We rent cleaning and disinfection machines to stations, clinics and halls, where many hands use them and few treat them gently.
We need a mobile robot that drives itself through public rooms and fills them with a cold disinfectant mist.

1. Mist: at least 1.5 litres an hour, adjustable by hand, in drops under 10 microns. It must leave in all directions, 1.15 m or more above the floor.
2. Liquid: 16 litres of dilute hypochlorous water or hydrogen peroxide, poured in by hand no higher than 0.9 m, with the level visible.
3. Energy: three hours of driving and misting on a charge, from a 36 V supply like the rest of our fleet, at 225 W on average. It returns to its charger by itself.
4. Travel, full: at least 0.7 m/s, up ramps of 1 in 12 and over door strips of 5 mm.
5. Size: it turns round in an aisle of 0.65 m, stands under 1.5 m high in our vans, and weighs no more than 50 kg empty.
6. Safety: it finds people, furniture and downward stairs, and stops from full speed within 0.4 m on a level floor. An emergency stop is in reach from every side and takes a palm's 250 N.
7. Knocks: 40 N at the top, from any side on a level floor, neither breaks nor topples it, full or empty.
8. Leaks: parked full overnight with one liquid control failed open, it leaves no puddle. Spilt liquid stays away from the electrics.
9. Service: one technician reaches fuses and boards without draining it.
10. Quantity: 1,000 a year.

**Design reasoning**

**What the numbers ask**

Full, the robot may weigh about 61 kg: 45 kg and 16 litres. Four cases size it:
- Starting on a 1 in 12 ramp at 0.5 m/s²: 50 N of slope, 31 N of acceleration and about 12 N of rolling drag make 93 N.
- Stopping from 0.8 m/s at 1.15 m/s², with 0.05 s to react: 0.04 + 0.8² / 2.3 = 0.32 m.
- 40 N at the head, 1,287 mm up.
- 250 N on the stop button.

**Where wheels, liquid and fog go**

| Choice | Taken | Rejected |
|---|---|---|
| Drive axle | in the middle, four castors; sweeps about 540 mm | 120 mm further back, the front corners sweep about 725 mm: too wide for the aisle |
| Mist | ultrasonic discs, 112 W | an air nozzle; at an assumed 50 L/min and 3 bar it needs 117 W ideally, about twice that in practice: the whole energy budget |
| Tank | over the mist well, fed by gravity | in the base: 16 litres over 400 x 370 mm adds 108 mm of height among battery and wheels, and needs a pump |
| Fan | on the dry side, blowing | in the mast, where fog wets its motor |
| Head | four fixed nozzles | one turning nozzle, with a motor, seal and cable in the fog |

A high tank costs little stability. Braking shifts the load by 1.15 / 9.81 x 380 = 45 mm, with the full centre of mass estimated 380 mm high; the castors stand 129 mm from the middle.

**Keeping two wheels on the floor**

With four castors, rigid drive wheels would hang over any dip. Each hub motor therefore sits on a trailing arm with 6° of travel up and 5° down. The spring gives 3.3 N/mm x 22 mm = 73 N, which is 111 N at the wheel (x 138 / 90); with the weight of wheel and arm it is about 140 N. Both wheels together take 280 N of the empty robot's 441 N, so the castors stay loaded.

The pivot is only 42 mm high, so a newton of braking takes 42 / 90 = 0.47 N off the wheel. A full stop needs 70 N from 247 N, a friction of 0.28.

| Drive, per wheel | Needed | Given |
|---|---|---|
| Start on the ramp | 93 N x 0.07 m / 2 = 3.3 N m | 4.5 N m rated |
| Front castors on a 5 mm strip | 133 N x 0.035 = 4.7 N m, plus drag | 10 N m peak |
| Speed | 109 rpm at 0.8 m/s | 250 rpm |

The 140 mm wheels are direct drive, on two 6002 bearings each. A cap clamps the flats of each axle.

**A stack with a slot through it**

The lidar needs an open view at shin height, so a slot 34 mm high runs round the front and sides. Everything above it stands on four posts behind the slot's back wall. Some 30 kg rests on the upper deck, half of it 132 mm ahead of the front posts: 147 N, and 234 N more in a knock, bend the deck with 381 N x 132 mm = 50 N m. If only 60 mm of width works at each of the two front posts, 4 mm of steel sees 157 MPa, against 235 for S235.

Laser-cut plates on turned posts suit 1,000 a year: no welding jig, and each level is wired before the next closes it.

**Making fog and lifting it**

Four 1.7 MHz discs give 4 x 0.45 = 1.8 L/h. Their drops measure 0.34 x (8π x 0.073 / (1000 x (1.7 x 10⁶)²))^⅓ = 2.9 microns.

An 80 mm high-pressure fan draws through four filters and blows up a standpipe, along a tunnel in the tank's floor, over the well and up a chimney through the tank. The estimated loss is about 200 Pa at 67 m³/h, where a straight fan curve gives 380 x (1 − 67 / 140) = 198 Pa. Each cubic metre then carries 1,800 / 67 = 27 g. Airflow is still to be measured.

**A valve that sticks open**

A float valve fills the well and should be tight by a level of 569 mm. An alarm trips by 574. At 577 the liquid covers the breather, the tank's only air inlet, and the tank locks itself without power. The overflow runs only at 584. A drip tray lies under the well's seals and hose joints, and a foam gasket floors the slot round the housing. A drain coupling that stuck open would empty the tank, so a blind plug with an O-ring closes it until the hose goes in.

**Pieces, materials, processes**

| Pieces | Material | Process and what it asks |
|---|---|---|
| Skirts, shells, waist, housing, tank cover | ABS, 3 mm | injection moulding; draft, slides for side openings, 5 mm holes for M4 |
| Tank | HDPE | rotational moulding; one hollow piece with its chimney |
| Basin, drip tray | PP | injection moulding; ports tapped afterwards |
| Decks, tray, brackets | S235 | laser and brake, powder coat |
| Cradle, backing ring, hatch strips | stainless 304 | laser, passivated: they live near liquid |
| Posts, pillars | 6061-T6 | turned, or sawn from hexagon bar; tapped at both ends |
| Arms, forks, axle caps | 6061-T6 | milled or sawn; dowels set the forks |
| Mast; head | PVC | sawn pipe; mouldings, solvent cement |
| Gaskets | EPDM foam | die-cut |

The mast is 70 x 2 mm tube. The knock bends it at the collar with 40 N x 460 mm, or 2.6 MPa.

**Seeing people and stairs**

Lidar, depth camera and four ultrasonic pairs watch for obstacles. Two range finders, 150 mm high, look 16° down and 38° across, so their beams meet the floor about 450 mm ahead of the front castors. A 320 mm stop leaves 130 mm. Cliff sensors cover crawling at 0.1 m/s.

**Bought parts, leads and hoses**

Bought: hub motors, dual servo drive, 36 V 20 Ah battery, computer, contactor, sensors, fan, discs, float valve and castors. Power climbs on the left and signals on the right, through 30 mm bushes behind the slot. One 12-pin plug joins the atomizer. The stop button also opens the servo drive's own quick-stop input: if the controller failed, the button's timer alone would cut the drive only after 1 s, or 0.8 m. Three 10 mm hoses run downhill: one drains the well at the rear, two lead overflow and drips to the floor.

**Assembly and service**

1. Base plate, castors, tray, arms and motors.
2. Battery, drive, power board, skirts.
3. Middle deck with lidar, lower shell, slot floor, upper deck with computer.
4. Sensor cover, waist, cradle, housing, basin, tank.
5. Tank cover, mast, and last the rear shell and the drain plug.

Four screws free the rear shell, over fuses and power board; the controller board lies about 70 mm behind the switch panel, and is reached past its sides. The mist board hangs under the basin, where it would be reached only with the robot drained and the tank out. So the control panel is a hatch to it: 3 mm of acrylic on a foam gasket, with four screws into two strips behind the wall. Four more free the tank cover. The mast pulls out by hand. Battery and motors leave downward, with the robot drained and on blocks.

**Check against the brief**

| Need | Verdict |
|---|---|
| 1. Mist | 1.8 L/h by the discs' rating, 2.9 microns, four ways, about 1.32 m up, set by a knob; output at the nozzles to be tested |
| 2. Liquid | about 16 litres brim-full, to be measured; neck at 805 mm: met; level: the window spans 160 of the tank's 180 mm, and the open neck shows the 16 above it, but the window is drawn in near-black acrylic with no light behind the tank: not shown, it must become clear acrylic and be tried; resistance to both liquids to be tested |
| 3. Energy | 720 Wh / 225 W = 3.2 h from a new battery run flat, which leaves 0.2 h for the way back; to be tested, as is docking; missed once the battery has aged by more than 6% |
| 4. Travel | 0.8 m/s: met, but missed at 0.1 m/s over the brow of a ramp and near people, and at 0.25 m/s downhill (does the buyer accept that?); ramp torque met; strips and the foot of a ramp need a friction of about 0.4, and the foot more on the longer base, whose drive wheels droop further there; to be tested on wet floors |
| 5. Size | about 540 mm swept, on the longer base 540 + 2 x 30 x sin 45° = 582 mm, and 1,330 mm high: met; 45 kg is an estimate, to be weighed; longer base, larger battery and brakes may add 5 kg at most |
| 6. Safety | 0.32 m at a friction of 0.28, and if the controller fails, the stop button has the drive brake as hard by itself: 0.04 + 0.8² / 2.3 = 0.32 m; both to be tested; missed on a ramp, where nothing holds it once the drive is cut; finding people, furniture and stairs to be tested; stop button on top, at most 215 + 80 = 295 mm in from any side, and 202 + 30 + 82 = 314 mm on the longer base: reach met, its 250 N to be tested |
| 7. Knocks | missed when empty: a steady push of 441 N x (126 − 17) / 1,287 = 37 N topples it; full, with 24 mm lost to the lean, 598 N x (126 − 24) / 1,287 = 47 N: met; strength to be tested |
| 8. Leaks | the breather shuts 7 mm below the overflow; if the drain coupling sticks open, its plug holds back 0.5 m of liquid, or 5 kPa x 95 mm² = 0.5 N; both to be tested overnight, and with spilt liquid |
| 9. Service | fuses and power board: met; controller board, behind the switch panel: to be tested; mist board: its 110 x 50 mm pass the hatch's 114 x 70 with the tank full; reaching its screws, 70 mm in, to be tested |
| 10. Quantity | processes suit it |

**Weak spots**

- About 15 N at the head already lifts two castors of an empty robot. The drive wheels' droop then lets it lean 3.6°, which costs 17 mm of a stance that is 126 mm with the rear castors turned inward. The castors stand as far out as they can swivel inside the skirts; the cure is a longer base, for which the aisle has room: with castors, and the sensors that watch the floor, 30 mm further out at both ends, 441 N x 139 / 1,287 = 48 N.
- An ageing battery soon falls under three hours: the reserve is 6%. It needs 25 Ah, about 2 kg and a litre more, for which the bay has no room yet: worn to 80%, 900 Wh x 0.8 / 225 W = 3.2 h. Whether the 225 W also cover brakes held open is to be measured.
- Downhill, the same braking would need a friction of (70 + 50) / 224 = 0.54. The controller therefore keeps to 0.25 m/s there, and brakes at 0.3 m/s²: that needs (18 + 50) / 248 = 0.27, and stops in 0.013 + 0.25² / 0.6 = 0.117 m.
- There is no holding brake; it parks on level floors. On a ramp it rolls off: each drive wheel needs a spring brake with a hand release, at 50 + 16 kg for over 54 N x 0.07 m / 2 = 1.9 N m. Room for it is still to be found, with 3 mm between hub and arm.
- The 5 mm safety edge suits 0.1 m/s, and does not cushion a foot that steps in at full speed. The aisle leaves about 30 mm for a deeper one, which would still push with 19.5 J / 0.03 m = 650 N; so the robot must already crawl when someone gets there. With 0.1 s for a lidar scan, slowing down takes 0.15 + 0.7 / 1.15 = 0.76 s and 0.4 m, and someone walks 1.2 m in that time at 1.6 m/s. The controller therefore keeps to 0.1 m/s while anything that isn't on its map is within 1.3 m of the next 0.4 m of its path.
- The fan is loud, an estimated 55 to 60 dB(A): to be measured, and the buyer asked what clinics allow.
- People would breathe the mist. Workplace air may hold 1 ppm of hydrogen peroxide, or 1.4 mg/m³; a litre at 1%, say, carries 10 g, which brings 7,100 m³ to that limit. The stop button and a touched safety edge stop the mist, but people in the room don't yet: before release, the controller must keep it to empty rooms, which stay closed until they are aired, or the buyer must name a liquid and dose that are safe to breathe.

**Next**

The model below doesn't have the longer base, the larger battery, the brakes or the clear level window yet.

1. Draw and test base, brakes and clear level window, settle with the buyer how people are kept from breathing the mist, and test stop circuit, drain plug, and the speeds downhill and near people: release waits for them.
2. Draw the battery bay before any mould is cut.

design.py (build123d, millimetres) builds the pieces and their assembly, and ends with product, the parts list, where each made piece names the folder of its shop programs. Its other words: bodies: what moves as one, the first standing still; joins: how the copies of a body hold; joints: a tree, each at 0 in the pose drawn; holds_by: the pair that keeps a setting, or hand, or load; stops: copies that meet at the end of a range; rolls: how it runs on the floor; springs: their two ends; cables: drawn only; order: each copy with the way it comes from, and how far; show: about six seconds of the product at work; along: threaded on before the wire is fixed; carries: the load of its use; yearly: how many are made in a year; spec: the ratings, loads, sizes and flows of such a product; drives: what moves each axis; tools: tool points with their payload. Part 1 of 4:

FILE: design.py
"""Mobile mist disinfection robot: differential-drive base, ultrasonic atomizer, mast and four-way head. The front faces -y, its left side +x."""

import functools
import math

from build123d import *


UP = (Align.CENTER, Align.CENTER, Align.MIN)
DOWN = (Align.CENTER, Align.CENTER, Align.MAX)
SIDES = (1, -1)
FAR = 600  # beyond every cover
WALL = 3  # of the covers
INSIDE_R = WALL / 2  # where their walls meet inside
GAP = 0.5  # at seams and spigots
BOND = 0.1  # glue line
DRAFT = 1
SHUT_OFF = 5  # degrees, where a mould's steel shuts on steel
SLOPE = math.tan(math.radians(DRAFT))
CLEAR = {3: 3.4, 4: 4.5, 5: 5.5, 6: 6.6}  # clearance holes, ISO 273
COVER_HOLE = 5  # for M4 in the large mouldings, whose holes stray by 0.9 over 400


def both(*points):
    """Each point and its twin on the other side."""
    return [(side * x, y) for x, y in points for side in SIDES]


# Covers of the base. Rows: height, half width, front, rear
SKIRT_ROWS = [(28, 215, 202, 199), (74, 214, 201, 198)]
BODY_ROWS = [(74, 214, 201, 198), (119, 213, 200, 197), (164, 212, 199, 196), (209, 210, 196, 195), (254, 206, 188, 193), (299, 200, 174, 189), (343, 192, 156, 184)]
NECK_ROWS = [(343, 193, 157, 185), (440, 172, 116, 155)]
FRONT_R, REAR_R, SIDE_BULGE, END_BULGE = 66, 72, 10, 7
SKIRT_Z, BODY_Z, WAIST_Z = SKIRT_ROWS[0][0], BODY_ROWS[0][0], BODY_ROWS[-1][0]
SLOT_Z0, SLOT_Z1, SLOT_END, RIM_R = 195, 229, 105, 1.5
SEAM_Y = 50
EDGE_STRIP, EDGE_END = (5, 8), 45  # the safety edge round the front skirt's foot: proud and high, and where it ends
EDGE_LEAD_X, EDGE_NOTCH = -60, (5, 6)  # its lead goes in behind it
FLANGE = 20  # inward from the skin
SKIRT_SCREWS = both((65, -185), (196, -90), (196, 90), (45, 184))  # front skirt, then rear
SHELL_SCREWS = both((115, -181), (197, 35))
COVER_POSTS = both((100, -139), (176, 25))  # under the sensor cover's flange
PANEL_FOOT, PANEL_TOP, PANEL_H, PANEL_CROWN, PANEL_R, PANEL_T, PANEL_LEDGE = 202, 164, 85, 4, 6, 1.5, 7  # the dark trapezoid
POCKET_X, POCKET_Z, POCKET_W, POCKET_H, POCKET_R, POCKET_BACK, POCKET_BLEND = 179, 162, 25, 31, 7, -159, 2.5
POCKET_SHOULDER = 173  # over this, the box round a pocket follows its round corners
RECEIVER_Z, BULKHEAD_D, BULKHEAD_HOLE = 165, 12, 12.3
CAMERA_Z, CAMERA_FACE, CAMERA_RECESS, CAMERA_WINDOW, CAMERA_OPENING = 308, -164, (88, 28), (80, 21), (72, 14)
CAMERA_RIM, CAMERA_RIM_PROUD = 5, 2
SONAR_Z, SONAR_PITCH, SONAR_D, SONAR_RECESS, SONAR_FACE, SONAR_CORNER = 256, 27, 16, (56, 26), -183, (180.5, -159.5)
PLUG_X, PLUG_Z, PLUG_D = 182, 212, 12
PLINTH = [(86, 22), (150, SLOT_END), (FAR / 2, SLOT_END)]  # the slot's back wall, from the middle outward
FLOOR_SCREWS, FLOOR_WELL, FLOOR_FOOT_R = both((70, -80), (158, 15)), 10, 1
SWITCH_Z, SWITCH_WINDOW, SWITCH_LEAN = 292, (124, 64), 5  # in the rear shell
VENT_Z, VENT_SLOT, VENT_PITCH, VENT_ROWS = 130, (46, 4), (56, 10), 5
REAR_HIGH_X, REAR_LOW_X, REAR_LOW_Y, REAR_LOW_Z, REAR_PAD, REAR_SPOT = 74, 116, 190, 146, (30, 20), 10  # the rear shell's four screws

# Waist
WAIST_TOP, WAIST_HALF, WAIST_DEEP, LIP_Z, BOWL_Z = 510, 185, 171, 460, 372
SIDE_FOOT, FRONT_FOOT, REAR_FOOT = 180, 100, 134  # at BOWL_Z
CHAMFER_TOP, CHAMFER_KNEE, CHAMFER_FRONT, CHAMFER_REAR, CHAMFER_R = 242, 464, 164, 194, 55  # measured along the diagonals
NOTCH_W, NOTCH_Z, NOTCH_R = 306, 478, 20
LIP_W, LIP_R, LIP_TIP, LIP_PROUD = 16, 30, 6, 1.5  # the raised U round the notch
GUTTER, GUTTER_BORE, GUTTER_T, GUTTER_FITTED = (181.5, 168, 238.5), (175.5, 162.5, 231), 3, 2  # the waist's gasket: half width, half depth, diagonal
SPEAKER_Y, SPEAKER_Z, GRILLE_PITCH, GRILLE_D, GRILLE_R = 42, 404, 6.5, 2.5, 20
WAIST_BOSSES, BOSS_DEPTHS, BOSS_D, PILOT_D = both((110, -157), (110, 158)), (22, 22, 34, 34), 8.4, 3.3  # for 4.2 tapping screws

# Frame
PLATE_Z, PLATE_T = 70, 4
MID_Z, MID_T = 175, 4
DECK_Z, DECK_T = SLOT_Z1, 4
CRADLE_Z, CRADLE_T = 472, 3
PLATE_TOP, MID_TOP, DECK_TOP, CRADLE_TOP = PLATE_Z + PLATE_T, MID_Z + MID_T, DECK_Z + DECK_T, CRADLE_Z + CRADLE_T
POST_D, POST_THREAD, POST_DRILL, POST_CHAMFER = 16, 16, 20, 0.5
PILLAR_L, PILLAR_FLATS, PILLAR_THREAD, PILLAR_DRILL = 110, 10, 12, 15
BOARD_LIFT, BOARD_STUD, BOARD_T = 20, 6, 1.6
SHEET_T, SHEET_R = 3, 3  # of the bent pieces
CASTORS, CASTOR_D, CASTOR_TRAIL, CASTOR_PLATE, CASTOR_HOLES = both((148, -147), (148, 144)), 50, 18, 54, 40  # as far out as they can swivel inside the skirts
CASTOR_BOLTS = [(x + a * CASTOR_HOLES / 2, y + b * CASTOR_HOLES / 2) for x, y in CASTORS for a in SIDES for b in SIDES]
CORNER_POSTS = [(x - math.copysign(CASTOR_HOLES / 2, x), y - math.copysign(CASTOR_HOLES / 2, y)) for x, y in CASTORS]  # on the inner castor bolts
CASTOR_NUTS = [p for p in CASTOR_BOLTS if p not in CORNER_POSTS]
TRAY_X = 87
TRAY_POSTS, TRAY_SCREWS, STRAP_SCREWS = both((TRAY_X, 60)), both((TRAY_X, -88), (TRAY_X, -35), (TRAY_X, 88)), both((TRAY_X, 0))
LOWER_POSTS = CORNER_POSTS + TRAY_POSTS
UPPER_POSTS = both((68, 42), (118, 140))
CRADLE_POSTS = both((120, -90), (120, 90))
LOOM_HOLES, LOOM_D = both((55, 128)), 30  # power on the left, signals on the right
WIRE_HOLE, LIGHT_WIRE, USB_HOLE, BOOT_D = 12, (-172, 88), 20, 8
FLOOR_WIRES = both((86, -118))  # the charger's lead on the left, cliff sensors' and safety edge's on the right
HOSE_D, HOSE_HOLE, OUTLETS, OUTLET_D = 13, 18, both((92, 138)), 16  # the overflow (left) and the drip tray (right) drain here, behind the slot, to the floor
ALLEY_X, SADDLE_Y, SADDLE = 103, (-70, 10), (12, 36)  # the loom runs between battery and suspension
CLINCH_HOLE, CASTOR_NUT, CASTOR_NUT_HOLE = 5.4, (11, 4), 8.7

# Drive and suspension
TRACK, WHEEL_D, TYRE_W, RIM_D, HUB_W = 330, 140, 45, 114, 50
AXLE_D, AXLE_FLATS, AXLE_END, AXLE_BOOT = 15, 12, 55, 8  # the boot of the leads ends 4 short of the base plate
ARM_X, ARM_W, ARM_L, ARM_R, ARM_KNEE = 124.5, 25, 90, 12, 20
ARM_FOOT, ARM_TAIL, ARM_TAIL_T = -4, 151, 12  # the underside, from the pivot's height; the tail carries the spring
PIVOT_Z, PIN_D, PIN_HEAD, BUSH_D, BUSH_L, BUSH_FLANGE = 42, 10, (15, 3), 12, 10, (18, 1)  # a low pivot: a newton of braking takes only 0.47 off the wheel
AXLE_RISE = WHEEL_D / 2 - PIVOT_Z
CLAMP_L, CLAMP_T, CLAMP_PITCH, CAP_NOSE = 52, 12, 32, 76  # the cap's nose, ahead of the axle, is the droop stop
FORK_GAP, FORK_LUG, FORK_L, FORK_BASE = ARM_W + 2 * BUSH_FLANGE[1] + 0.4, 12, 26, 9
FORK_W = FORK_GAP + 2 * FORK_LUG
FORK_SCREWS = [(side * (FORK_GAP + FORK_LUG) / 2, side * 6) for side in SIDES]
FORK_DOWELS = [(x, -y) for x, y in FORK_SCREWS]
DOWEL_D, DOWEL_L, DOWEL_SLIP, DOWEL_DRILL = 5, 12, 5.1, 10  # ISO 2338 m6, tight in the fork and a slip fit in the base plate: the wheel's line holds within 0.15 degrees
LEAD_IN = 0.4  # at the mouths of reamed bores
EDGE_BREAK = 0.5  # round the slot's ceiling, which a hand reaches
CLIP_GROOVE, CLIP_T = 8, 1  # DIN 6799
BUMP, DROOP, SPRING_ARM = 6, 5, 138  # degrees up and down; the spring's distance from the pivot
SPRING_D, SPRING_WIRE, SPRING_FREE, SPRING_COILS = 24, 2.8, 147, 20  # 3.3 N/mm: 72 N fitted, which is 110 N at the wheel, and 140 N with its own weight
TAIL_Z = PIVOT_Z + ARM_FOOT + ARM_TAIL_T
SPRING_L = MID_Z - TAIL_Z
SPRING_SEATS = both((ARM_X, SPRING_ARM - ARM_L))
BUFFER_D, BUFFER_H, BUFFER_STUD, GUIDE_L = 15, 15, 10, 95

# Electrics of the base
BATTERY, BATTERY_Z = (140, 210, 130), 34
TRAY_L, TRAY_HALF, STRAP_W, PAD, PAD_R, PAD_T, PAD_FITTED = 200, 97, 30, (120, 30), 3, 6, 4
DRIVE, DRIVE_Y, DRIVE_PITCH = (126, 60, 34), -142, 140
POWER_BOARD, POWER_AT = (160, 66, 2.4), (0, 140)  # thick, for the push of plugs and fuses
CONTROL_BOARD, CONTROL_AT = (100, 60, BOARD_T), (0, 82)
MIST_BOARD, MIST_AT, MIST_DROP = (110, 50, BOARD_T), (0, -116), 10  # it hangs under the basin, parts down
BOARD_MARGIN, BOARD_CORNER, BOARD_HOLE = 5, 3, 3.2  # the margin from edge to screw
POWER_PLUGS = {"battery": (-66, 9), "contactor": (-30, 20), "drive": (-5, 9), "mist": (33, 11), "charger": (-64, -14), "switch": (-44, -24), "computer": (24, -25), "stop": (37, -26), "control": (55, -26), "coil": (74, -12)}
CONTROL_PLUGS = {"supply": (29, 24), "lookouts": (-22, -13), "rear floor": (24, -13), "stop": (13, 24), "mist": (2, 24), "drive": (-12, 24), "lights": (-27, 24), "left receiver": (-43, 14), "right receiver": (-43, 2), "floor": (-43, -12),
                 "computer": (43, -8), "rear sonar": (43, 8), "left sonar": (26, -24), "front sonar": (0, -24), "right sonar": (-24, -24)}
MIST_PLUGS = {"supply": (38, 18), "link": (24, 19), "disc 1": (10, 19), "disc 2": (-1, 19), "disc 3": (-12, 19), "disc 4": (-23, 19), "level": (-36, 19), "fan": (-48, 0), "knob": (-12, -19)}
COMPUTER, COMPUTER_Y, COMPUTER_PITCH = (140, 100, 44), -48, (156, 70)  # 50 of room for its plugs, before the controller board
CHARGER, CHARGER_Y, CHARGER_PITCH, CHARGER_EAR = (96, 36, 44), -140, 110, 4.5
CONTACT, CONTACT_PITCH, CONTACT_STUD = (36, 30, 4), 52, (6, 30)
CONTACTOR, CONTACTOR_AT, CONTACTOR_PITCH, CONTACTOR_POLES = (40, 58), (152, 99), 50, 20
CLIFF_SENSORS = both((94, -166), (94, 165))
LOOKOUT, LOOKOUT_PITCH, LOOKOUT_EAR = (28, 18, 13), 36, 2.5  # range finders that watch the floor ahead through the dark trapezoid
LOOKOUT_AT, LOOKOUT_Z, LOOKOUT_TURN, LOOKOUT_TILT = (48, -168), 150, 38, 16  # their beams cross, and meet the floor 450 ahead of the front castors and 125 outside them
LOOKOUT_BRACKET_W, LOOKOUT_HEEL, LOOKOUT_FOOT = 48, 24, (14, 12)
LIDAR_Y, LIDAR_D, LIDAR_BASE, LIDAR_HEAD, LIDAR_TOP, LIDAR_PITCH, LIDAR_FOOT = -146, 78, 199, 46, 225, 44, 4
CAMERA, CAMERA_PITCH, CAMERA_TILT, CAMERA_Y = (90, 25, 25), 45, 15, -157  # Intel RealSense D435 pattern; it looks down, and sees the floor from 0.3 m on
CAMERA_BRACKET_W, CAMERA_FOOT, CAMERA_TOE = 120, (52, -152), -184
SWITCH_Y, SWITCH_W, SWITCH_FOOT_Y, SWITCH_PITCH, BUTTON_X, TAP_X = 182, 168, 168, 80, -44, 44
SPEAKER_X, SPEAKER_FRAME, SPEAKER_PITCH, SPEAKER_FOOT_X, SPEAKER_CONE, SPEAKER_BRACKET_W = 169, 53, 42, 148, 46, 60
LIGHTS, LIGHT = [(0, -177, 0), (200, 0, 90), (0, 175, 0), (-200, 0, 90)], (150, 8, 4)  # x, y, turn
BUTTON_D, RELEASE_D, BUTTON_PITCH, BUTTON_L, SOCKET_D = 16, 19, 26, 28, 16  # the wheels' release switch sits under the power switch

# Atomizer
BOX_SEAM, BOX_TOP, BOX_HALF, BOX_DEEP, BOX_CHAMFER, BOX_R, BOX_BLEND = 593, 800, 178, 164, 13, 30, 8
LEVEL_Z, LEVEL_WINDOW, LEVEL_OPENING = 684, (21, 168), (13, 160)  # from the basin's rim to where the cover's top rounds off
KNOB_Z, KNOB_D, KNOB_H, CONTROL_PANEL, CONTROL_R, INLAY = 536, 38, 15, (138, 94), 6, 1.5
HATCH_RIM, HATCH_SEAL, HATCH_FITTED, HATCH_STRIP = 12, 3, 2, (12, 92)  # the control panel is a hatch to the mist board: its rim lies on a gasket, and its screws go into strips behind the wall
POT_D, POT_BUSH, POT_SHAFT, POT_END, POT_SPLINE, POT_TAB, POT_LUGS = 7, 7, 6, 15, 7, 7.8, 17.5  # M7 bush, 6 mm shaft with 18 splines
TICKS, TICK_R, TICK = 4, 26, (4, 0.4, 0.3)  # engraved round the knob: long, wide, deep
KNOB_GAP, KNOB_BORE, KNOB_CORE, KNOB_INSIDE_R = 1, 5.9, 5, 1
FILTER, FILTER_T, FILTER_BORE, FILTER_PITCH = 64, 8, 57, 50  # filter guards of the 60 mm fan pattern
FILTERS, INTAKE_PITCH, INTAKE_Z = 4, 72, 548  # in a row across the rear
STOP_AT, STOP_D, STOP_NUT, STOP_PLATE = (-80, 82), 22, (-12.5, -6.5), (58, 0.5)  # on top, in reach from all sides
STOP_ROOM, STOP_FLUTE, STOP_LEAD, STOP_LEAD_D = (56, 45), 24, (STOP_AT[0], 132), 10  # the tank makes way for its contacts and its lead
HOUSING_Z = CRADLE_TOP + GUTTER_FITTED
LEDGE_Z = CRADLE_TOP + PILLAR_L  # underside of the housing's flange
BASIN_Z, BASIN_RIM = LEDGE_Z + WALL, 12
TIES, TIE_ROOM, TIE_WELL = both((152, -114), (152, 114)), 18, 11  # pillars tie tank cover, basin and housing to the cradle
BASIN_TOP = BASIN_Z + WALL
WELL, WELL_X, WELL_R, WELL_Z = (176, 166), 33, 22, 528  # the liquid stands 35 over the discs
PROPS, PROP_D, FIN_FROM, FIN_T = [(0, 68), (0, -68), (70, -24)], 20, 60, 2.8  # a fin over a leg carries the tank's floor at each
# As the well fills, the float valve is tight by 569, the alarm trips by 574, the breather shuts at 577 and the overflow runs at 584
BREATHER_Z, OVERFLOW_Z, OVERFLOW_BORE = 577, 584, 16
LEVEL_FLOATS, LEVEL_FLOAT = (17, 33), (24, 12)  # the level switch's floats: over its seat; across and high
BREATHER_TOP, BREATHER_D, BREATHER_TIP, BREATHER_WALL, BREATHER_FLANGE, BREATHER_JET = 777, 24, 19, 2, 32, 2
SPIGOT, SPIGOT_BORE, BARB_D, BARB_L = (10, 20), 7.5, 11.6, 5  # two barbs for 10 mm hose, and a plain neck for its ear clip
PORT_D, PORT_PITCH, PORT_L, PORT_CORE, PORT_BOSS = 14, 1.5, 12, 12.2, 20  # the tapped bosses that take the hose tails
HOSE_TAIL_THREAD, HOSE_TAIL_HEX = 12, (19, 4)
DRIP, DRIP_R, DRIP_H, DRIP_T, DRIP_AT = (190, 176), 30, 12, 2, (-46, 28)  # the tray under the well, and its outlet
DRIP_Z = CRADLE_TOP + DRIP_T
DISCS, DISC_THREAD = both((22, -22), (22, 22)), 26  # four 20 mm discs
VALVE_AT, BREATHER_AT = (80, 42), (50, -58)  # both hang 10 clear of the well, where the tank's play and stray come to 6.5
LEVEL_AT, DRAIN_AT, OVERFLOW_AT, FAN_AT, SOCKET_AT = (88, -56), (72, 44), (100, -6), (-103, 0), (55, 128)
SEAL_T, SEAL_FITTED = 2, 1.6
FAN, FAN_T, FAN_PITCH, FAN_BORE, FAN_HOLE = 80, 38, 71.5, 76, 4.3  # the 80 mm fan pattern
FAN_HUB, FAN_VANES, FAN_VANE_H, FAN_BLADES, FAN_BLADE, FAN_BLADE_ANGLE = 40, 7, 12, 5, (26, 1.2), 40  # a blade's chord and thickness
FAN_DROP, FAN_RING, FAN_BOSS, FAN_PILOT_L = 8, 2, 8, 9  # the fan seats on a ring and four bosses under the basin's tray
FAN_Z = BASIN_Z - FAN_DROP
STANDPIPE_AT, STANDPIPE_BORE = (-97.5, 0), 64  # its mouth has the area that the fan's blades sweep, and leans toward the chimney
GASKET, GASKET_X, GASKET_W, GASKET_T, GASKET_LAND = (292, 196), -10, 7, 6, 2
TANK_Z0, TANK_Z1, TANK_HALF, TANK_DEEP, TANK_R, TANK_EDGE, FLUTE_LIP, TANK_PARTING = 597, 783, 171, 156, 20, 7, 12, 612  # 16 litres
TANK_LEAD = 12  # degrees: its foot leads into the basin's rim, with over 3 a side for a stray of 1.9
CHIMNEY_FOOT, CHIMNEY_TOP, NECK_D, NECK_BORE, NECK_TOP, NECK_AT, NECK_HOLE = 76, 65, 62, 46, 805, (90, 48), 70
AIRWAY_W, AIRWAY_H, AIRWAY_X = 104, 24, -88  # a tunnel in the tank's floor, from over the fan to the chimney
LID, LID_R, LID_PITCH, LID_GROOVE = (280, 226), 26, 16, (3, 0.8)
LID_PLAY = 1.4  # lid and recess stray by 1.3 together
LID_GATE, GATE_POCKET = 6, (10, 5, 0.8)  # the lid's gate, and room under it for its vestige

# Mast and head
MAST_D, MAST_WALL, MAST_Z0, MAST_Z1 = 70, 2, 792, 1256
COLLAR_D, COLLAR_TOP, COLLAR_SCREW_R, COLLAR_HOLE, COLLAR_BOSS, COLLAR_PILOT = 116, 827, 46, 78, 7.4, 2.8
CUP_WALL, CUP_DEEP = 2.4, 14  # of the fill plug
BACKING_D, BACKING_T, CHIMNEY_GASKET = 120, 4, 10
MAST_LEAD, RING_DOWN, RING_GROOVE = 1, 6, (1.6, 2.6)  # the O-ring of 2 is squeezed by 20%
HEAD_TURN, HEAD_RISE, HEAD_AXIS, HEAD_H = 10, 14, 16, 55  # the last two from the hub's shoulder
HEAD_FLANGE_D, HEAD_FLANGE_H, HUB_D, HUB_SPIGOT, HEAD_WALL = 98, 6, 71, 24, 2.6
HUB_Z = MAST_Z1 + WALL
STUB_L, NOZZLE_L, NOZZLE_ROOT, NOZZLE_TIP, NOZZLE_LAP = 72, 112, (48, 43), (29, 22), 4
NOZZLE_GATE = (1.5, 12)  # a level land on top of the root, where the gate is clipped
DUCT_R = 5.5  # less the wall, it rounds the corners inside stubs and nozzles


def row_at(rows, z):
    """The row at height z, on the straight line between its neighbours."""
    k = min(max(sum(row[0] <= z for row in rows) - 1, 0), len(rows) - 2)
    t = (z - rows[k][0]) / (rows[k + 1][0] - rows[k][0])
    return tuple(a + t * (b - a) for a, b in zip(rows[k], rows[k + 1]))


def plan(z, half, front, rear, inset=0):
    """The base's outline at height z: a rounded square with bulged sides."""
    half, front, rear = half - inset, front - inset, rear - inset
    x, y0, y1 = half - SIDE_BULGE, END_BULGE - front, rear - END_BULGE
    with BuildSketch(Plane.XY.offset(z)) as outline:
        with BuildLine():
            ThreePointArc((-x, y0), (0, -front), (x, y0))
            ThreePointArc((x, y0), (half, (y0 + y1) / 2), (x, y1))
            ThreePointArc((x, y1), (0, rear), (-x, y1))
            ThreePointArc((-x, y1), (-half, (y0 + y1) / 2), (-x, y0))
        make_face()
        corners = outline.vertices().group_by(Axis.Y)
        fillet(corners[0], FRONT_R - inset)
        fillet(outline.vertices().filter_by(lambda v: abs(abs(v.X) - x) < 0.01 and abs(v.Y - y1) < 0.01), REAR_R - inset)
    return outline.sketch


def band(rows, z0, z1, inset=0):
    """A straight-sided slice of a cover."""
    with BuildPart() as body:
        loft([plan(*row_at(rows, z), inset) for z in (z0, z1)])
    return body.part


def prism(row, z0, z1, inset):
    """A row's outline, standing upright from z0 to z1."""
    with BuildPart() as body:
        extrude(plan(z0, *row[1:], inset), amount=z1 - z0, dir=(0, 0, 1))
    return body.part


def zone(z0, z1, y0=-FAR, y1=FAR):
    with BuildPart() as body:
        with Locations((0, (y0 + y1) / 2, z0)):
            Box(2 * FAR, y1 - y0, z1 - z0, align=UP)
    return body.part


def top_edges(body):
    return body.faces().sort_by(Axis.Z)[-1].edges()


def foot_edges(body):
    return body.faces().sort_by(Axis.Z)[0].edges()


def beside_seam(side):
    """All that lies before (-1) or behind (1) the upright seam, which leans by the draft."""
    with BuildPart() as body:
        with Locations(Location((0, SEAM_Y, SLOT_Z1), (DRAFT, 0, 0))):
            with Locations((0, side * (FAR + GAP) / 2, 0)):
                Box(2 * FAR, FAR, 2 * FAR)
    return body.part


@functools.cache
def skin(inset=0):
    """The body from skirt to waist."""
    with BuildPart() as body:
        loft([plan(*row, inset) for row in BODY_ROWS])
    return body.part


def upright(x, y, z, turn=0, lean=0):
    """A plane that faces the front, or is turned from there about the vertical, and leans back."""
    a = math.radians(turn)
    return Plane(Plane((x, y, z), x_dir=(math.cos(a), math.sin(a), 0), z_dir=(math.sin(a), -math.cos(a), 0)).location * Rot(-lean, 0, 0))


SONARS = [upright(0, SONAR_FACE, SONAR_Z), *(upright(side * SONAR_CORNER[0], SONAR_CORNER[1], SONAR_Z, side * 45, DRAFT) for side in SIDES)]
RECEIVERS = [upright(side * POCKET_X, POCKET_BACK, RECEIVER_Z, lean=DRAFT) for side in SIDES]
CAMERA_SEAT = upright(0, CAMERA_FACE, CAMERA_Z)


def skirt_room():
    step = BODY_Z - GAP - WALL
    with BuildPart() as room:
        add(band(SKIRT_ROWS, SKIRT_Z, step, WALL))
        fillet(top_edges(room), INSIDE_R)
        add(band(SKIRT_ROWS, step, PLATE_TOP, 2 * WALL + GAP))
    return room.part


@functools.cache
def skirt_ring():
    """Both skirts: a wall, a spigot for the shells above, and a flange that lies on the base plate."""
    ledge = BODY_Z - GAP
    with BuildPart() as ring:
        add(band(SKIRT_ROWS, SKIRT_Z, ledge))
        add(band(SKIRT_ROWS, ledge, PLATE_TOP + WALL, WALL + GAP))
        add(skirt_room(), mode=Mode.SUBTRACT)
        add(prism(SKIRT_ROWS[-1], PLATE_Z, PLATE_TOP + 2 * WALL, FLANGE), mode=Mode.SUBTRACT)
        with Locations([(*p, PLATE_TOP) for p in SKIRT_SCREWS]):
            Cylinder(COVER_HOLE / 2, 2 * WALL, align=UP, mode=Mode.SUBTRACT)
        with Locations([(x + math.copysign(CASTOR_HOLES / 2, x), y + math.copysign(CASTOR_HOLES / 2, y), PLATE_TOP) for x, y in CASTORS]):  # room for the outer castor nuts
            Cylinder(CASTOR_NUT[0] / 2 + 1.5, 2 * WALL, align=UP, mode=Mode.SUBTRACT)
    return ring.part


def edge_notch():
    with BuildPart() as notch:
        with BuildSketch(Plane.XY.offset(SKIRT_Z)):
            with Locations((EDGE_LEAD_X, -SKIRT_ROWS[0][2])):
                Rectangle(EDGE_NOTCH[0], FLANGE)
        extrude(amount=EDGE_NOTCH[1], taper=SHUT_OFF)
    return notch.part


def make_front_skirt():
    with BuildPart() as skirt:
        add(skirt_ring())
        add(beside_seam(-1), mode=Mode.INTERSECT)
        add(edge_notch(), mode=Mode.SUBTRACT)
    return skirt.part


def make_rear_skirt():
    with BuildPart() as skirt:
        add(skirt_ring())
        add(beside_seam(1), mode=Mode.INTERSECT)
    return skirt.part


def trapezoid(inset, foot):
    """The front panel's outline, pushed through the front wall."""
    x0, x1, top = PANEL_FOOT / 2 - inset, PANEL_TOP / 2 - inset, BODY_Z + PANEL_H - inset
    with BuildPart() as body:
        with BuildSketch(Plane.XZ.offset(BODY_ROWS[0][2] - FLANGE)) as outline:
            with BuildLine():
                Polyline((-x1, top), (-x0, foot), (x0, foot), (x1, top))
                ThreePointArc((x1, top), (0, top + PANEL_CROWN), (-x1, top))
            make_face()
            fillet(outline.vertices().group_by(Axis.Y)[-1], PANEL_R)
        extrude(amount=2 * FLANGE)
    return body.part


def pocket(seat, grown=0):
    """A corner pocket for a docking receiver; grown by the wall, it is the box round it."""
    with BuildPart() as body:
        with BuildSketch(seat.offset(-grown)):
            with Locations((0, POCKET_Z - RECEIVER_Z)):
                RectangleRounded(POCKET_W + 2 * grown, POCKET_H + 2 * grown, POCKET_R + grown)
        extrude(amount=1.6 * POCKET_W + grown, taper=-1.6 * DRAFT)
    return body.part


@functools.cache
def lower_room():
    """The hollow of the lower shell, under its flange, from which the pockets' boxes hang."""
    with BuildPart() as room:
        add(skin(WALL))
        add(zone(0, MID_TOP), mode=Mode.INTERSECT)
        fillet(top_edges(room), INSIDE_R)
        for seat in RECEIVERS:
            with BuildSketch(seat.offset(-WALL)) as outline:
                with Locations((0, POCKET_Z - RECEIVER_Z - POCKET_H / 2 - WALL)):
                    Trapezoid(POCKET_W + 2 * WALL, POCKET_H + 4 * WALL, 90 + DRAFT, align=(Align.CENTER, Align.MIN))
                fillet(outline.vertices().group_by(Axis.Y)[0], POCKET_R + WALL)
            extrude(amount=2 * POCKET_W, taper=-1.6 * DRAFT, mode=Mode.SUBTRACT)
    return room.part


def shoulder_room():
    """Openings in the flange over both pockets, down to their shoulders"""
    rim = row_at(BODY_ROWS, SLOT_Z0)[1:]
    with BuildPart() as room:
        with BuildSketch(Plane.XY.offset(POCKET_SHOULDER)):
            with Locations(both((POCKET_X - GAP, POCKET_BACK - WALL))):
                Rectangle(POCKET_W + 2 * WALL + 3 * GAP, 2 * POCKET_W)
        extrude(amount=4 * WALL, taper=-SHUT_OFF)
        loft([plan(z, *rim, WALL + GAP + more) for z, more in ((POCKET_SHOULDER - 1, 0.4), (MID_TOP, 0), (SLOT_Z0, 0))], ruled=True, mode=Mode.INTERSECT)
    return room.part


def make_lower_shell():
    rim = row_at(BODY_ROWS, SLOT_Z0)
    with BuildPart() as shell:
        add(skin())
        add(zone(0, SLOT_Z0), mode=Mode.INTERSECT)
        fillet(shell.faces().sort_by(Axis.Z)[-1].edges(), RIM_R)
        add(lower_room(), mode=Mode.SUBTRACT)
        with BuildPart(mode=Mode.SUBTRACT) as rebate:  # the slot floor lies in here
            loft([plan(MID_TOP + WALL, *rim[1:], WALL + GAP), plan(SLOT_Z0 + 1, *rim[1:], WALL)])
            fillet(foot_edges(rebate), INSIDE_R)
        with BuildPart(mode=Mode.SUBTRACT):  # leaves the flange, and follows the pockets' shoulders
            add(prism(rim, MID_TOP - 1, SLOT_Z0, FLANGE))
            with Locations((0, LIDAR_Y, MID_TOP - 1)):
                Cylinder(LIDAR_D / 2 + 1, 2 * WALL, align=UP)
            add(shoulder_room())
            for seat in RECEIVERS:
                add(pocket(seat, WALL), mode=Mode.SUBTRACT)
        with Locations([(*p, MID_TOP - 1) for p in SHELL_SCREWS]):
            Cylinder(COVER_HOLE / 2, 2 * WALL, align=UP, mode=Mode.SUBTRACT)
        add(trapezoid(-0.2, BODY_Z - 1).cut(skin(PANEL_T + BOND)), mode=Mode.SUBTRACT)
        add(trapezoid(PANEL_LEDGE, BODY_Z + PANEL_LEDGE), mode=Mode.SUBTRACT)
        for seat in RECEIVERS:
            add(pocket(seat), mode=Mode.SUBTRACT)
            fillet(shell.edges(Select.NEW), POCKET_BLEND)
        with Locations(RECEIVERS):
            Cylinder(BULKHEAD_HOLE / 2, 3 * WALL, mode=Mode.SUBTRACT)
        add(beside_seam(-1), mode=Mode.INTERSECT)
    return shell.part


def make_front_panel():
    with BuildPart() as panel:
        add(trapezoid(0, BODY_Z + 0.2))
        add(skin(), mode=Mode.INTERSECT)
        add(skin(PANEL_T), mode=Mode.SUBTRACT)
    return panel.part


def plinth(z, back):
    """What lies behind the slot's back wall, whose face is moved back by so much."""
    left = [(x - back / 2, y + back) for x, y in PLINTH]
    with BuildSketch(Plane.XY.offset(z)) as outline:
        Polygon(*[(-x, y) for x, y in reversed(left)], *left, (left[-1][0], FAR), (-left[-1][0], FAR), align=None)
        fillet(outline.vertices().group_by(Axis.Y)[0], 40 - back)
        fillet(outline.vertices().filter_by(lambda v: abs(abs(v.X) - left[1][0]) < 0.01), 30 + back)
    return outline.sketch


FLOOR_FOOT, FLOOR_RIM = MID_TOP + WALL, row_at(BODY_ROWS, SLOT_Z0)[1:]


def behind_plinth():
    with BuildPart() as room:
        loft([plinth(FLOOR_FOOT, WALL + 0.2), plinth(SLOT_Z1 - GAP, WALL - GAP)])
    return room.part


@functools.cache
def floor_room():
    """The hollow under the slot floor, less the screw wells."""
    with BuildPart() as room:
        loft([plan(FLOOR_FOOT, *FLOOR_RIM, 2 * WALL), plan(SLOT_Z0 - WALL, *FLOOR_RIM, 2 * WALL + GAP)])
        with Locations([(*p, MID_TOP) for p in FLOOR_SCREWS]):
            Cone(FLOOR_WELL / 2 + 2, FLOOR_WELL / 2 + 2.4, SLOT_Z0 - MID_TOP, align=UP, mode=Mode.SUBTRACT)
        fillet(top_edges(room), INSIDE_R)
    return room.part


def make_slot_floor(plug_holes=True):
    foot, under, top = FLOOR_FOOT, SLOT_Z0 - WALL, SLOT_Z1 - GAP
    with BuildPart() as floor:
        loft([plan(foot, *FLOOR_RIM, WALL + 2 * GAP), plan(top, *FLOOR_RIM, WALL + 5 * GAP)])
        fillet(foot_edges(floor), FLOOR_FOOT_R)
        with BuildPart(mode=Mode.SUBTRACT) as slot:
            add(zone(SLOT_Z0, top))
            loft([plinth(SLOT_Z0, 0), plinth(top, GAP)], mode=Mode.SUBTRACT)
            fillet(foot_edges(slot), INSIDE_R)
        add([floor_room(), behind_plinth()], mode=Mode.SUBTRACT)
        with Locations([(*p, MID_TOP) for p in FLOOR_SCREWS]):  # screw wells
            Cone(FLOOR_WELL / 2 + 2, FLOOR_WELL / 2 + 2.4, SLOT_Z0 - MID_TOP, align=UP)
            Cylinder(COVER_HOLE / 2, WALL, align=UP, mode=Mode.SUBTRACT)
        with Locations([(*p, foot) for p in FLOOR_SCREWS]):
            Cone(FLOOR_WELL / 2 - 0.3, FLOOR_WELL / 2, SLOT_Z0 - foot, align=UP, mode=Mode.SUBTRACT)
        with Locations((0, LIDAR_Y, under)):
            Cylinder(LIDAR_D / 2 + GAP, WALL, align=UP, mode=Mode.SUBTRACT)
        if plug_holes:
            with Locations([upright(side * PLUG_X, SLOT_END, PLUG_Z) for side in SIDES]):
                Cylinder(PLUG_D / 2, 4 * WALL, mode=Mode.SUBTRACT)
    return floor.part


@functools.cache
def upper_room():
    """The hollow of sensor cover and rear shell; it narrows under their top edge."""
    step = WAIST_Z - GAP - WALL
    with BuildPart() as room:
        add(skin(WALL))
        add(zone(0, step), mode=Mode.INTERSECT)
        fillet(top_edges(room), INSIDE_R)
        add(band(NECK_ROWS, step, WAIST_Z, 2 * WALL + 2))
    return room.part


@functools.cache
def upper_body():
    """The skin, with the sensor cover's spigot that the waist stands round."""
    with BuildPart() as body:
        add(skin())
        add(zone(0, WAIST_Z - GAP), mode=Mode.INTERSECT)
        add(band(NECK_ROWS, WAIST_Z - GAP, WAIST_Z + WALL, WALL + 2 * GAP))
        fillet(body.faces().filter_by(Axis.Z).sort_by(Axis.Z)[-2].inner_wires()[0].edges(), INSIDE_R)
        add(prism(BODY_ROWS[-1], WAIST_Z, WAIST_Z + 2 * WALL, FLANGE), mode=Mode.SUBTRACT)
        with Locations([(*p, WAIST_Z) for p in COVER_POSTS]):
            Cylinder(COVER_HOLE / 2, 2 * WALL, align=UP, mode=Mode.SUBTRACT)
    return body.part


RECESSES = [(CAMERA_SEAT, CAMERA_RECESS), *((seat, SONAR_RECESS) for seat in SONARS)]


@functools.cache
def sensor_room():
    """The sensor cover's hollow: behind each recess an upright pad runs up into the leaning wall."""
    with BuildPart() as room:
        add(upper_room())
        fillet(top_edges(room), INSIDE_R)
        for seat, (w, h) in RECESSES:
            with BuildPart(mode=Mode.SUBTRACT):
                with BuildSketch(Plane(seat.location * Location((0, 0, -WALL), (-DRAFT, 0, 0)))) as outline:
                    x, y = w / 2 + WALL, h / 2 + WALL
                    Polygon((-x, -y), (x, -y), (x + 1, 2 * y), (-x - 1, 2 * y), align=None)
                    fillet(outline.vertices().group_by(Axis.Y)[0], y - 1)
                extrude(amount=h)
    return room.part


def make_sensor_cover(sonars=SONARS):
    with BuildPart() as cover:
        add(upper_body())
        add(zone(SLOT_Z1, FAR), mode=Mode.INTERSECT)
        fillet(cover.faces().sort_by(Axis.Z)[0].edges(), RIM_R)
        with BuildPart():  # the raised rim round the camera's window
            with BuildSketch(CAMERA_SEAT.offset(-WALL / 2)):
                SlotOverall(*(side + 2 * CAMERA_RIM for side in CAMERA_RECESS))
            extrude(amount=CAMERA_RECESS[1], taper=3 * DRAFT)
            add(skin(-CAMERA_RIM_PROUD), mode=Mode.INTERSECT)
        add(sensor_room(), mode=Mode.SUBTRACT)
        for seat, size in RECESSES:
            with BuildSketch(seat):
                SlotOverall(*size)
            extrude(amount=size[1], taper=-3 * DRAFT, mode=Mode.SUBTRACT)
        for seat in SONARS[1:]:  # the corner recesses run out upward
            with BuildSketch(seat):
                Rectangle(*SONAR_RECESS, align=(Align.CENTER, Align.MIN))
            extrude(amount=SONAR_RECESS[1], taper=-3 * DRAFT, mode=Mode.SUBTRACT)
        with BuildSketch(CAMERA_SEAT):
            SlotOverall(*CAMERA_OPENING)
        extrude(amount=-2 * WALL, mode=Mode.SUBTRACT)
        with BuildSketch(*sonars):
            with GridLocations(SONAR_PITCH, 0, 2, 1):
                Circle(SONAR_D / 2)
        extrude(amount=-2 * WALL, mode=Mode.SUBTRACT)
        add(beside_seam(-1), mode=Mode.INTERSECT)
    return cover.part


def make_camera_window():
    with BuildPart() as window:
        with BuildSketch():
            SlotOverall(*CAMERA_WINDOW)
        extrude(amount=INLAY)
    return window.part


SWITCH_SEAT = upright(0, SWITCH_Y, SWITCH_Z, 180, SWITCH_LEAN).offset(SHEET_T / 2)
REAR_SEATS = [*(Plane(SWITCH_SEAT.location * Pos(-side * REAR_HIGH_X, 0)) for side in SIDES), *(upright(side * REAR_LOW_X, REAR_LOW_Y, REAR_LOW_Z, 180, DRAFT) for side in SIDES)]


@functools.cache
def rear_room():
    """The rear shell's hollow: a flat pad behind each screw runs up the wall"""
    with BuildPart() as room:
        add(upper_room())
        for seat in REAR_SEATS:
            with BuildSketch(seat):
                with Locations((0, -REAR_PAD[1] / 2)):
                    Trapezoid(REAR_PAD[0], WAIST_Z - SWITCH_Z + REAR_PAD[1] / 2 if seat.origin.Z > SLOT_Z1 else FAR / 3, 90 + DRAFT, align=(Align.CENTER, Align.MIN))
            extrude(amount=3 * WALL, mode=Mode.SUBTRACT)
    return room.part


def make_rear_shell():
    """It slides off rearward, and lays fuses, boards and plugs open."""
    with BuildPart() as shell:
        add(skin())
        add(zone(0, WAIST_Z - GAP), mode=Mode.INTERSECT)
        add(rear_room(), mode=Mode.SUBTRACT)
        for seat in REAR_SEATS:
            with BuildSketch(seat.offset(WALL)):
                Circle(REAR_SPOT / 2)
            extrude(amount=2 * WALL, dir=(0, 1, 0), mode=Mode.SUBTRACT)
            with Locations(upright(*seat.offset(WALL / 2).origin)):
                Cylinder(COVER_HOLE / 2, 2 * WALL, mode=Mode.SUBTRACT)
        add(beside_seam(1), mode=Mode.INTERSECT)
        add(zone(SLOT_Z0, SLOT_Z1, y1=SLOT_END), mode=Mode.SUBTRACT)
        with BuildSketch(upright(0, SLOT_END, SWITCH_Z, 180)):  # window for power switch, rear sonar and drain, and vents
            RectangleRounded(*SWITCH_WINDOW, 12)
            with Locations((0, VENT_Z - SWITCH_Z)):
                with GridLocations(*VENT_PITCH, 3, VENT_ROWS):
                    SlotOverall(*VENT_SLOT)
        extrude(amount=FAR / 4, mode=Mode.SUBTRACT)
    return shell.part


@functools.cache
def bowl(inset=0):
    """The waist's flaring upper half: three profiles, seen from the side, the front and the diagonals."""
    deep, half, diagonal, slant = WAIST_DEEP - inset, WAIST_HALF - inset, CHAMFER_TOP - inset, 1.25 * inset
    lip, knee, foot = LIP_Z + inset / 3, CHAMFER_KNEE + inset / 3, BOWL_Z + inset
    with BuildPart() as body:
        with BuildSketch(Plane.YZ) as outline:
            Polygon((-deep, WAIST_TOP), (1 - deep, lip), (inset / 2 - FRONT_FOOT, foot), (REAR_FOOT - inset / 2, foot), (deep - 1, lip), (deep, WAIST_TOP), align=None)
            fillet(outline.vertices().group_by(Axis.Y)[1].sort_by(Axis.X)[-1], CHAMFER_R - inset)
        extrude(amount=FAR, both=True)
        with BuildSketch(Plane.XZ):
            Polygon((-half, WAIST_TOP), (inset - SIDE_FOOT, BOWL_Z), (SIDE_FOOT - inset, BOWL_Z), (half, WAIST_TOP), align=None)
        extrude(amount=FAR, both=True, mode=Mode.INTERSECT)
        for turn in (45, -45):
            with BuildSketch(Plane.YZ.rotated((0, 0, turn))) as outline:
                Polygon((-diagonal, WAIST_TOP), (1 - diagonal, knee), (slant - CHAMFER_FRONT, BOWL_Z), (CHAMFER_REAR - slant, BOWL_Z), (diagonal - 1, knee), (diagonal, WAIST_TOP), align=None)
                fillet(outline.vertices().group_by(Axis.Y)[1], CHAMFER_R - inset)
            extrude(amount=FAR, both=True, mode=Mode.INTERSECT)
    return body.part


def creases(body):
    """The edges where a body's side faces meet at an angle."""
    sides = body.faces().sort_by(Axis.Z)[1:-1]
    normals = {edge: [face.normal_at(edge @ 0.5) for face in sides if edge in face.edges()] for edge in body.edges()}
    return [edge for edge, pair in normals.items() if len(pair) == 2 and pair[0].get_angle(pair[1]) > DRAFT]


@functools.cache
def bowl_room():
    """The bowl's hollow, less the bosses that the cradle is screwed to."""
    with BuildPart() as room:
        add(bowl(WALL))
        fillet(creases(room.part), 2 * INSIDE_R)
        with Locations([(*p, CRADLE_Z) for p in WAIST_BOSSES]):
            Cone(BOSS_D / 2 + 0.5, BOSS_D / 2, 2 * FLANGE + 10, align=DOWN, mode=Mode.SUBTRACT)
        for p, depth in zip(WAIST_BOSSES, BOSS_DEPTHS):
            with Locations((*p, CRADLE_Z)):
                Cone(PILOT_D / 2 - 0.2, PILOT_D / 2, depth, align=DOWN)
    return room.part


def grille():
    """The speaker holes, in staggered rows."""
    rows = range(-4, 5)
    spots = [((i + j % 2 / 2) * GRILLE_PITCH, j * GRILLE_PITCH * math.sin(math.radians(60))) for i in rows for j in rows]
    return [p for p in spots if math.hypot(*p) <= GRILLE_R]


def make_waist():
    with BuildPart() as waist:
        add(band(NECK_ROWS, WAIST_Z, NECK_ROWS[-1][0]))
        add(bowl())
        with BuildSketch(upright(0, WALL / 2 - WAIST_DEEP, LIP_Z + GAP)) as lip:
            Rectangle(NOTCH_W + 2 * LIP_W, WAIST_TOP - LIP_Z - GAP, align=(Align.CENTER, Align.MIN))
            fillet(lip.vertices().group_by(Axis.Y)[0], LIP_R)
            fillet(lip.vertices().group_by(Axis.Y)[-1], LIP_TIP)
        extrude(amount=WALL / 2 + LIP_PROUD)
        add(band(NECK_ROWS, WAIST_Z, NECK_ROWS[-1][0], WALL), mode=Mode.SUBTRACT)
        add(bowl_room(), mode=Mode.SUBTRACT)
        with BuildSketch(upright(0, 2 * WALL - WAIST_DEEP, NOTCH_Z)) as notch:  # leaves the lip round the control panel
            x, h = NOTCH_W / 2, WAIST_TOP - NOTCH_Z
            Polygon((-x, 0), (x, 0), (x + 1, h), (x + FLANGE, h), (x + FLANGE, 2 * h), (-x - FLANGE, 2 * h), (-x - FLANGE, h), (-x - 1, h), align=None)
            fillet(notch.vertices().group_by(Axis.Y)[0], NOTCH_R)
            fillet(notch.vertices().filter_by(lambda v: abs(abs(v.X) - x - 1) < 0.01), LIP_TIP)
        extrude(amount=FLANGE, mode=Mode.SUBTRACT)
        with BuildSketch(upright(SPEAKER_X, SPEAKER_Y, SPEAKER_Z, 90)):
            with Locations([Location(p, 90) for p in grille()]):
                Circle(GRILLE_D / 2)
        extrude(amount=2 * FLANGE, mode=Mode.SUBTRACT)
    return waist.part


def cut_corners(half, deep, diagonal):
    """The eight corners of a rectangle that is chamfered to that diagonal."""
    x, y = diagonal * math.sqrt(2) - deep, diagonal * math.sqrt(2) - half
    return [(half, y), (x, deep), (-x, deep), (-half, y), (-half, -y), (-x, -deep), (x, -deep), (half, -y)]

def make_waist_gasket():
    """Closed-cell EPDM foam, pressed from 3 to 2 under the housing and by 0.7 against the waist. It floors the slot between them, which drains over the notch's sill"""
    with BuildPart() as gasket:
        with BuildSketch():
            Polygon(*cut_corners(*GUTTER), align=None)
            Polygon(*cut_corners(*GUTTER_BORE), align=None, mode=Mode.SUBTRACT)
        extrude(amount=GUTTER_T)
    return gasket.part


def box_plan(z, inset=0):
    """The atomizer's outline at height z."""
    lean = (z - BOX_SEAM) * SLOPE + inset
    with BuildSketch(Plane.XY.offset(z)) as outline:
        Rectangle(2 * (BOX_HALF - lean), 2 * (BOX_DEEP - lean))
        chamfer(outline.vertices(), BOX_CHAMFER - min(0.6 * inset, BOX_CHAMFER / 2))
        fillet(outline.vertices(), max(BOX_BLEND - inset, 2))
    return outline.sketch


@functools.cache
def box_body(inset=0):
    """The atomizer's skin: rounded over the top from front to back, chamfered round both sides."""
    with BuildPart() as body:
        with BuildSketch(Plane.XY.offset(CRADLE_TOP)):
            lean = (CRADLE_TOP - BOX_SEAM) * SLOPE + inset
            Rectangle(2 * (BOX_HALF - lean), 2 * (BOX_DEEP - lean))
        extrude(amount=BOX_TOP - inset - CRADLE_TOP, taper=DRAFT)
        fillet(body.edges().filter_by(Axis.X).group_by(Axis.Z)[-1], BOX_R - inset)
        sides = body.faces().sort_by(Axis.X)
        chamfer([e for f in (sides[0], sides[-1]) for e in f.edges() if e.center().Z > CRADLE_TOP + 1], BOX_CHAMFER - 0.6 * inset)
        fillet([e for e in body.edges() if e.center().Z > CRADLE_TOP + 1 and e.bounding_box().size.X < 2 * WALL + 1], BOX_BLEND - inset)
    return body.part


def box_wall(x, z, turn=0):
    """A plane in the atomizer's leaning front wall, or with a turn of 180 in its rear wall."""
    y = BOX_DEEP - (z - BOX_SEAM) * SLOPE
    return upright(x, y if turn else -y, z, turn, DRAFT)


def grid(centre, pitch):
    """The corners of a rectangle."""
    return [(centre[0] + a * pitch[0] / 2, centre[1] + b * pitch[1] / 2) for a in SIDES for b in SIDES]


def board_screws(size, centre=(0, 0)):
    return grid(centre, [side - 2 * BOARD_MARGIN for side in size[:2]])


HATCH_SEAT, LEVEL_SEAT = box_wall(0, KNOB_Z), box_wall(0, LEVEL_Z)
CONTROLS = HATCH_SEAT.offset(HATCH_FITTED + WALL)  # the control panel's face
HATCH, HATCH_SCREWS = [side - 2 * HATCH_RIM for side in CONTROL_PANEL], grid((0, 0), [side - HATCH_RIM for side in CONTROL_PANEL])
INTAKES = [box_wall(((FILTERS - 1) / 2 - k) * INTAKE_PITCH, INTAKE_Z, 180) for k in range(FILTERS)]
FILTER_HOLES, FAN_HOLES = (grid((0, 0), (pitch, pitch)) for pitch in (FILTER_PITCH, FAN_PITCH))


@functools.cache
def housing_room():
    with BuildPart() as room:
        loft([box_plan(HOUSING_Z, WALL), box_plan(LEDGE_Z, WALL)])
        fillet(top_edges(room), INSIDE_R)
    return room.part


def make_atomizer_housing():
    with BuildPart() as housing:
        loft([box_plan(HOUSING_Z), box_plan(BOX_SEAM - GAP)])
        extrude(box_plan(BOX_SEAM - GAP, 1), amount=GAP)  # the tank cover stands on this land, behind a shadow line
        add(housing_room(), mode=Mode.SUBTRACT)
        extrude(box_plan(BASIN_Z, WALL), amount=2 * WALL, taper=-DRAFT, mode=Mode.SUBTRACT)  # the basin lies in here
        with BuildSketch(Plane.XY.offset(LEDGE_Z)):  # leaves the flange, with an ear on each pillar
            add(Pos(0, 0, -LEDGE_Z) * box_plan(LEDGE_Z, FLANGE))
            with Locations([(x + math.copysign(FLANGE, x), y + math.copysign(FLANGE, y)) for x, y in TIES]):
                RectangleRounded(2 * FLANGE + TIE_ROOM, 2 * FLANGE + TIE_ROOM, TIE_ROOM / 2, mode=Mode.SUBTRACT)
            with Locations(TIES):
                Circle(COVER_HOLE / 2)
        extrude(amount=WALL, mode=Mode.SUBTRACT)
        with BuildSketch(HATCH_SEAT):  # the way to the mist board
            RectangleRounded(*HATCH, CONTROL_R)
            with Locations(HATCH_SCREWS):
                Circle(CLEAR[4] / 2)
        extrude(amount=2 * WALL, both=True, mode=Mode.SUBTRACT)
        with BuildSketch(*INTAKES):  # air intakes
            Circle(FILTER_BORE / 2)
            with Locations(FILTER_HOLES):
                Circle(CLEAR[4] / 2)
        extrude(amount=2 * WALL, both=True, mode=Mode.SUBTRACT)
    return housing.part


def make_control_panel():
    with BuildPart() as panel:
        with BuildSketch():
            RectangleRounded(*CONTROL_PANEL, CONTROL_R)
            Circle(POT_D / 2 + 0.2, mode=Mode.SUBTRACT)
            with Locations(HATCH_SCREWS):
                Circle(CLEAR[4] / 2, mode=Mode.SUBTRACT)
        extrude(amount=WALL)
        with Locations((POT_TAB, 0, 0)):  # for the potentiometer's locating tab
            Cylinder(3 / 2, 2, align=UP, mode=Mode.SUBTRACT)
        with BuildSketch(Plane.XY.offset(WALL)):
            with PolarLocations(TICK_R, TICKS):
                Rectangle(*TICK[:2])
        extrude(amount=-TICK[2], mode=Mode.SUBTRACT)
    return panel.part


def make_hatch_gasket():
    """Closed-cell EPDM foam, pressed from 3 to 2 under the control panel's rim"""
    with BuildPart() as gasket:
        with BuildSketch():
            RectangleRounded(*CONTROL_PANEL, CONTROL_R)
            RectangleRounded(*HATCH, CONTROL_R, mode=Mode.SUBTRACT)
            with Locations(HATCH_SCREWS):
                Circle(CLEAR[4] / 2, mode=Mode.SUBTRACT)
        extrude(amount=HATCH_SEAL)
    return gasket.part


def make_hatch_strip():
    """Bonded behind the housing's wall, and tapped for two of the hatch's screws"""
    with BuildPart() as strip:
        with BuildSketch():
            Rectangle(*HATCH_STRIP)
            with GridLocations(0, CONTROL_PANEL[1] - HATCH_RIM, 1, 2):
                Circle(4 / 2, mode=Mode.SUBTRACT)
        extrude(amount=SHEET_T)
    return strip.part


KNOB_BOSS = POT_END - WALL - KNOB_GAP - POT_SPLINE


def make_knob(bore=True):
    with BuildPart() as knob:
        Cone(KNOB_D / 2, KNOB_D / 2 - 0.6, KNOB_H, align=UP)
        fillet(knob.edges().group_by(Axis.Z)[-1], 2.5)
        Cone(KNOB_D / 2 - 2, KNOB_D / 2 - 2.5, KNOB_H - 2, align=UP, mode=Mode.SUBTRACT)
        with Locations((0, 0, KNOB_BOSS)):  # the splines of the 6 mm shaft bite into this boss
            Cone(POT_SHAFT / 2 + 1.8, POT_SHAFT / 2 + 2, KNOB_H - 2 - KNOB_BOSS, align=UP)
            Cone(KNOB_CORE / 2, KNOB_CORE / 2 - 0.1, POT_SPLINE, align=UP, mode=Mode.SUBTRACT)
            if bore:
                Cylinder(KNOB_BORE / 2, POT_SPLINE, align=UP, mode=Mode.SUBTRACT)
        fillet(knob.faces().filter_by(Axis.Z).sort_by(Axis.Z)[-2].edges(), KNOB_INSIDE_R)
        with Locations((0, KNOB_D / 4, KNOB_H)):  # pointer
            Box(1.2, KNOB_D / 4, 1, mode=Mode.SUBTRACT)
    return knob.part


FAN_SCREWS, MIST_SCREWS, MIST_BOSS, MIST_PILOT = grid(FAN_AT, (FAN_PITCH, FAN_PITCH)), board_screws(MIST_BOARD, MIST_AT), 6.4, 2.3
TANK_RIBS = both((45, -126), (45, 126), (120, -126), (120, 126)) + [(146, -45), (146, 45), *((x, side * 72) for x in (-72, -124) for side in SIDES)]


def gasket_band(wider=0):
    with BuildSketch() as outline:
        RectangleRounded(GASKET[0] + 2 * wider, GASKET[1] + 2 * wider, WELL_R + wider)
        offset(amount=-GASKET_W - 2 * wider, mode=Mode.SUBTRACT)
    return outline.sketch


def standpipe(wall=0):
    """The way of the fan's air up through the tray, as high as the rim; with a wall, the pipe round it."""
    with BuildPart() as pipe:
        for z, spot, bore in ((BASIN_Z, FAN_AT, FAN_BORE), (BASIN_TOP + BASIN_RIM, STANDPIPE_AT, STANDPIPE_BORE)):
            with BuildSketch(Plane((*spot, z))):
                Circle(bore / 2 + wall)
        loft()
    return pipe.part


@functools.cache
def basin_room():
    """All that lies over the basin: the tray and the well, less ribs, fins, standpipes and the gasket's channel."""
    top = BASIN_TOP + BASIN_RIM
    with BuildPart() as room:
        with BuildSketch(Plane.XY.offset(top)):
            with Locations((WELL_X, 0)):
                RectangleRounded(*(side + 2 * BASIN_RIM * SLOPE for side in WELL), WELL_R)
        extrude(amount=WELL_Z - top, taper=DRAFT)
        fillet(room.edges().group_by(Axis.Z)[0], WALL)
        loft([box_plan(BASIN_TOP, 2 * WALL + 0.2), box_plan(top, 2 * WALL - GAP)])
        extrude(Pos(GASKET_X, 0, BASIN_TOP) * gasket_band(2), amount=GASKET_LAND + 1, mode=Mode.SUBTRACT)
        extrude(Pos(GASKET_X, 0, BASIN_TOP + GASKET_LAND) * gasket_band(GAP), amount=1)
        with BuildSketch(Plane.XY.offset(BASIN_TOP)):  # the tank stands on these
            with Locations(TANK_RIBS):
                SlotOverall(28, 2.2, rotation=90)
        extrude(amount=TANK_Z0 - BASIN_TOP, taper=DRAFT, mode=Mode.SUBTRACT)
        with BuildSketch(Plane.XY.offset(WELL_Z)):  # and on these fins, which also break the slosh
            for x, y in PROPS:
                reach = (WELL_X + WELL[0] / 2 if x else WELL[1] / 2) + WALL
                with Locations(((FIN_FROM + reach) / 2, y) if x else (x, math.copysign((FIN_FROM + reach) / 2, y))):
                    SlotOverall(reach - FIN_FROM, FIN_T, rotation=0 if x else 90)
        extrude(amount=TANK_Z0 - WELL_Z, taper=0.52 * DRAFT, mode=Mode.SUBTRACT)
        add(standpipe(WALL), mode=Mode.SUBTRACT)
        with Locations((*STOP_LEAD, BASIN_TOP)):  # the stop button's lead comes up in a collar as high as the rim
            Cone(STOP_LEAD_D / 2 + WALL, STOP_LEAD_D / 2 + WALL - BASIN_RIM * SLOPE, BASIN_RIM, align=UP, mode=Mode.SUBTRACT)
        with Locations((*STOP_LEAD, BASIN_Z)):
            Cone(STOP_LEAD_D / 2, STOP_LEAD_D / 2 + 0.3, top - BASIN_Z, align=UP)
        with Locations((*OVERFLOW_AT, WELL_Z)):  # the overflow's standpipe passes all that the open float valve gives
            Cone(OVERFLOW_BORE / 2 + 2.4, OVERFLOW_BORE / 2 + 1.8, OVERFLOW_Z - WELL_Z, align=UP, mode=Mode.SUBTRACT)
            Cone(OVERFLOW_BORE / 2 - 0.6, OVERFLOW_BORE / 2, OVERFLOW_Z - WELL_Z, align=UP)
        with Locations([(*p, WELL_Z) for p in (DRAIN_AT, OVERFLOW_AT)]):
            Cone(PORT_CORE / 2 - 0.15, PORT_CORE / 2, PORT_L, align=DOWN)
    return room.part


def fan_pilots():
    """Blind, so that no screw passes from the wet side to the dry."""
    with BuildPart() as pilots:
        with Locations([(*p, FAN_Z) for p in FAN_SCREWS]):
            Cone(COLLAR_PILOT / 2, COLLAR_PILOT / 2 - 0.1, FAN_PILOT_L, align=UP)
    return pilots.part
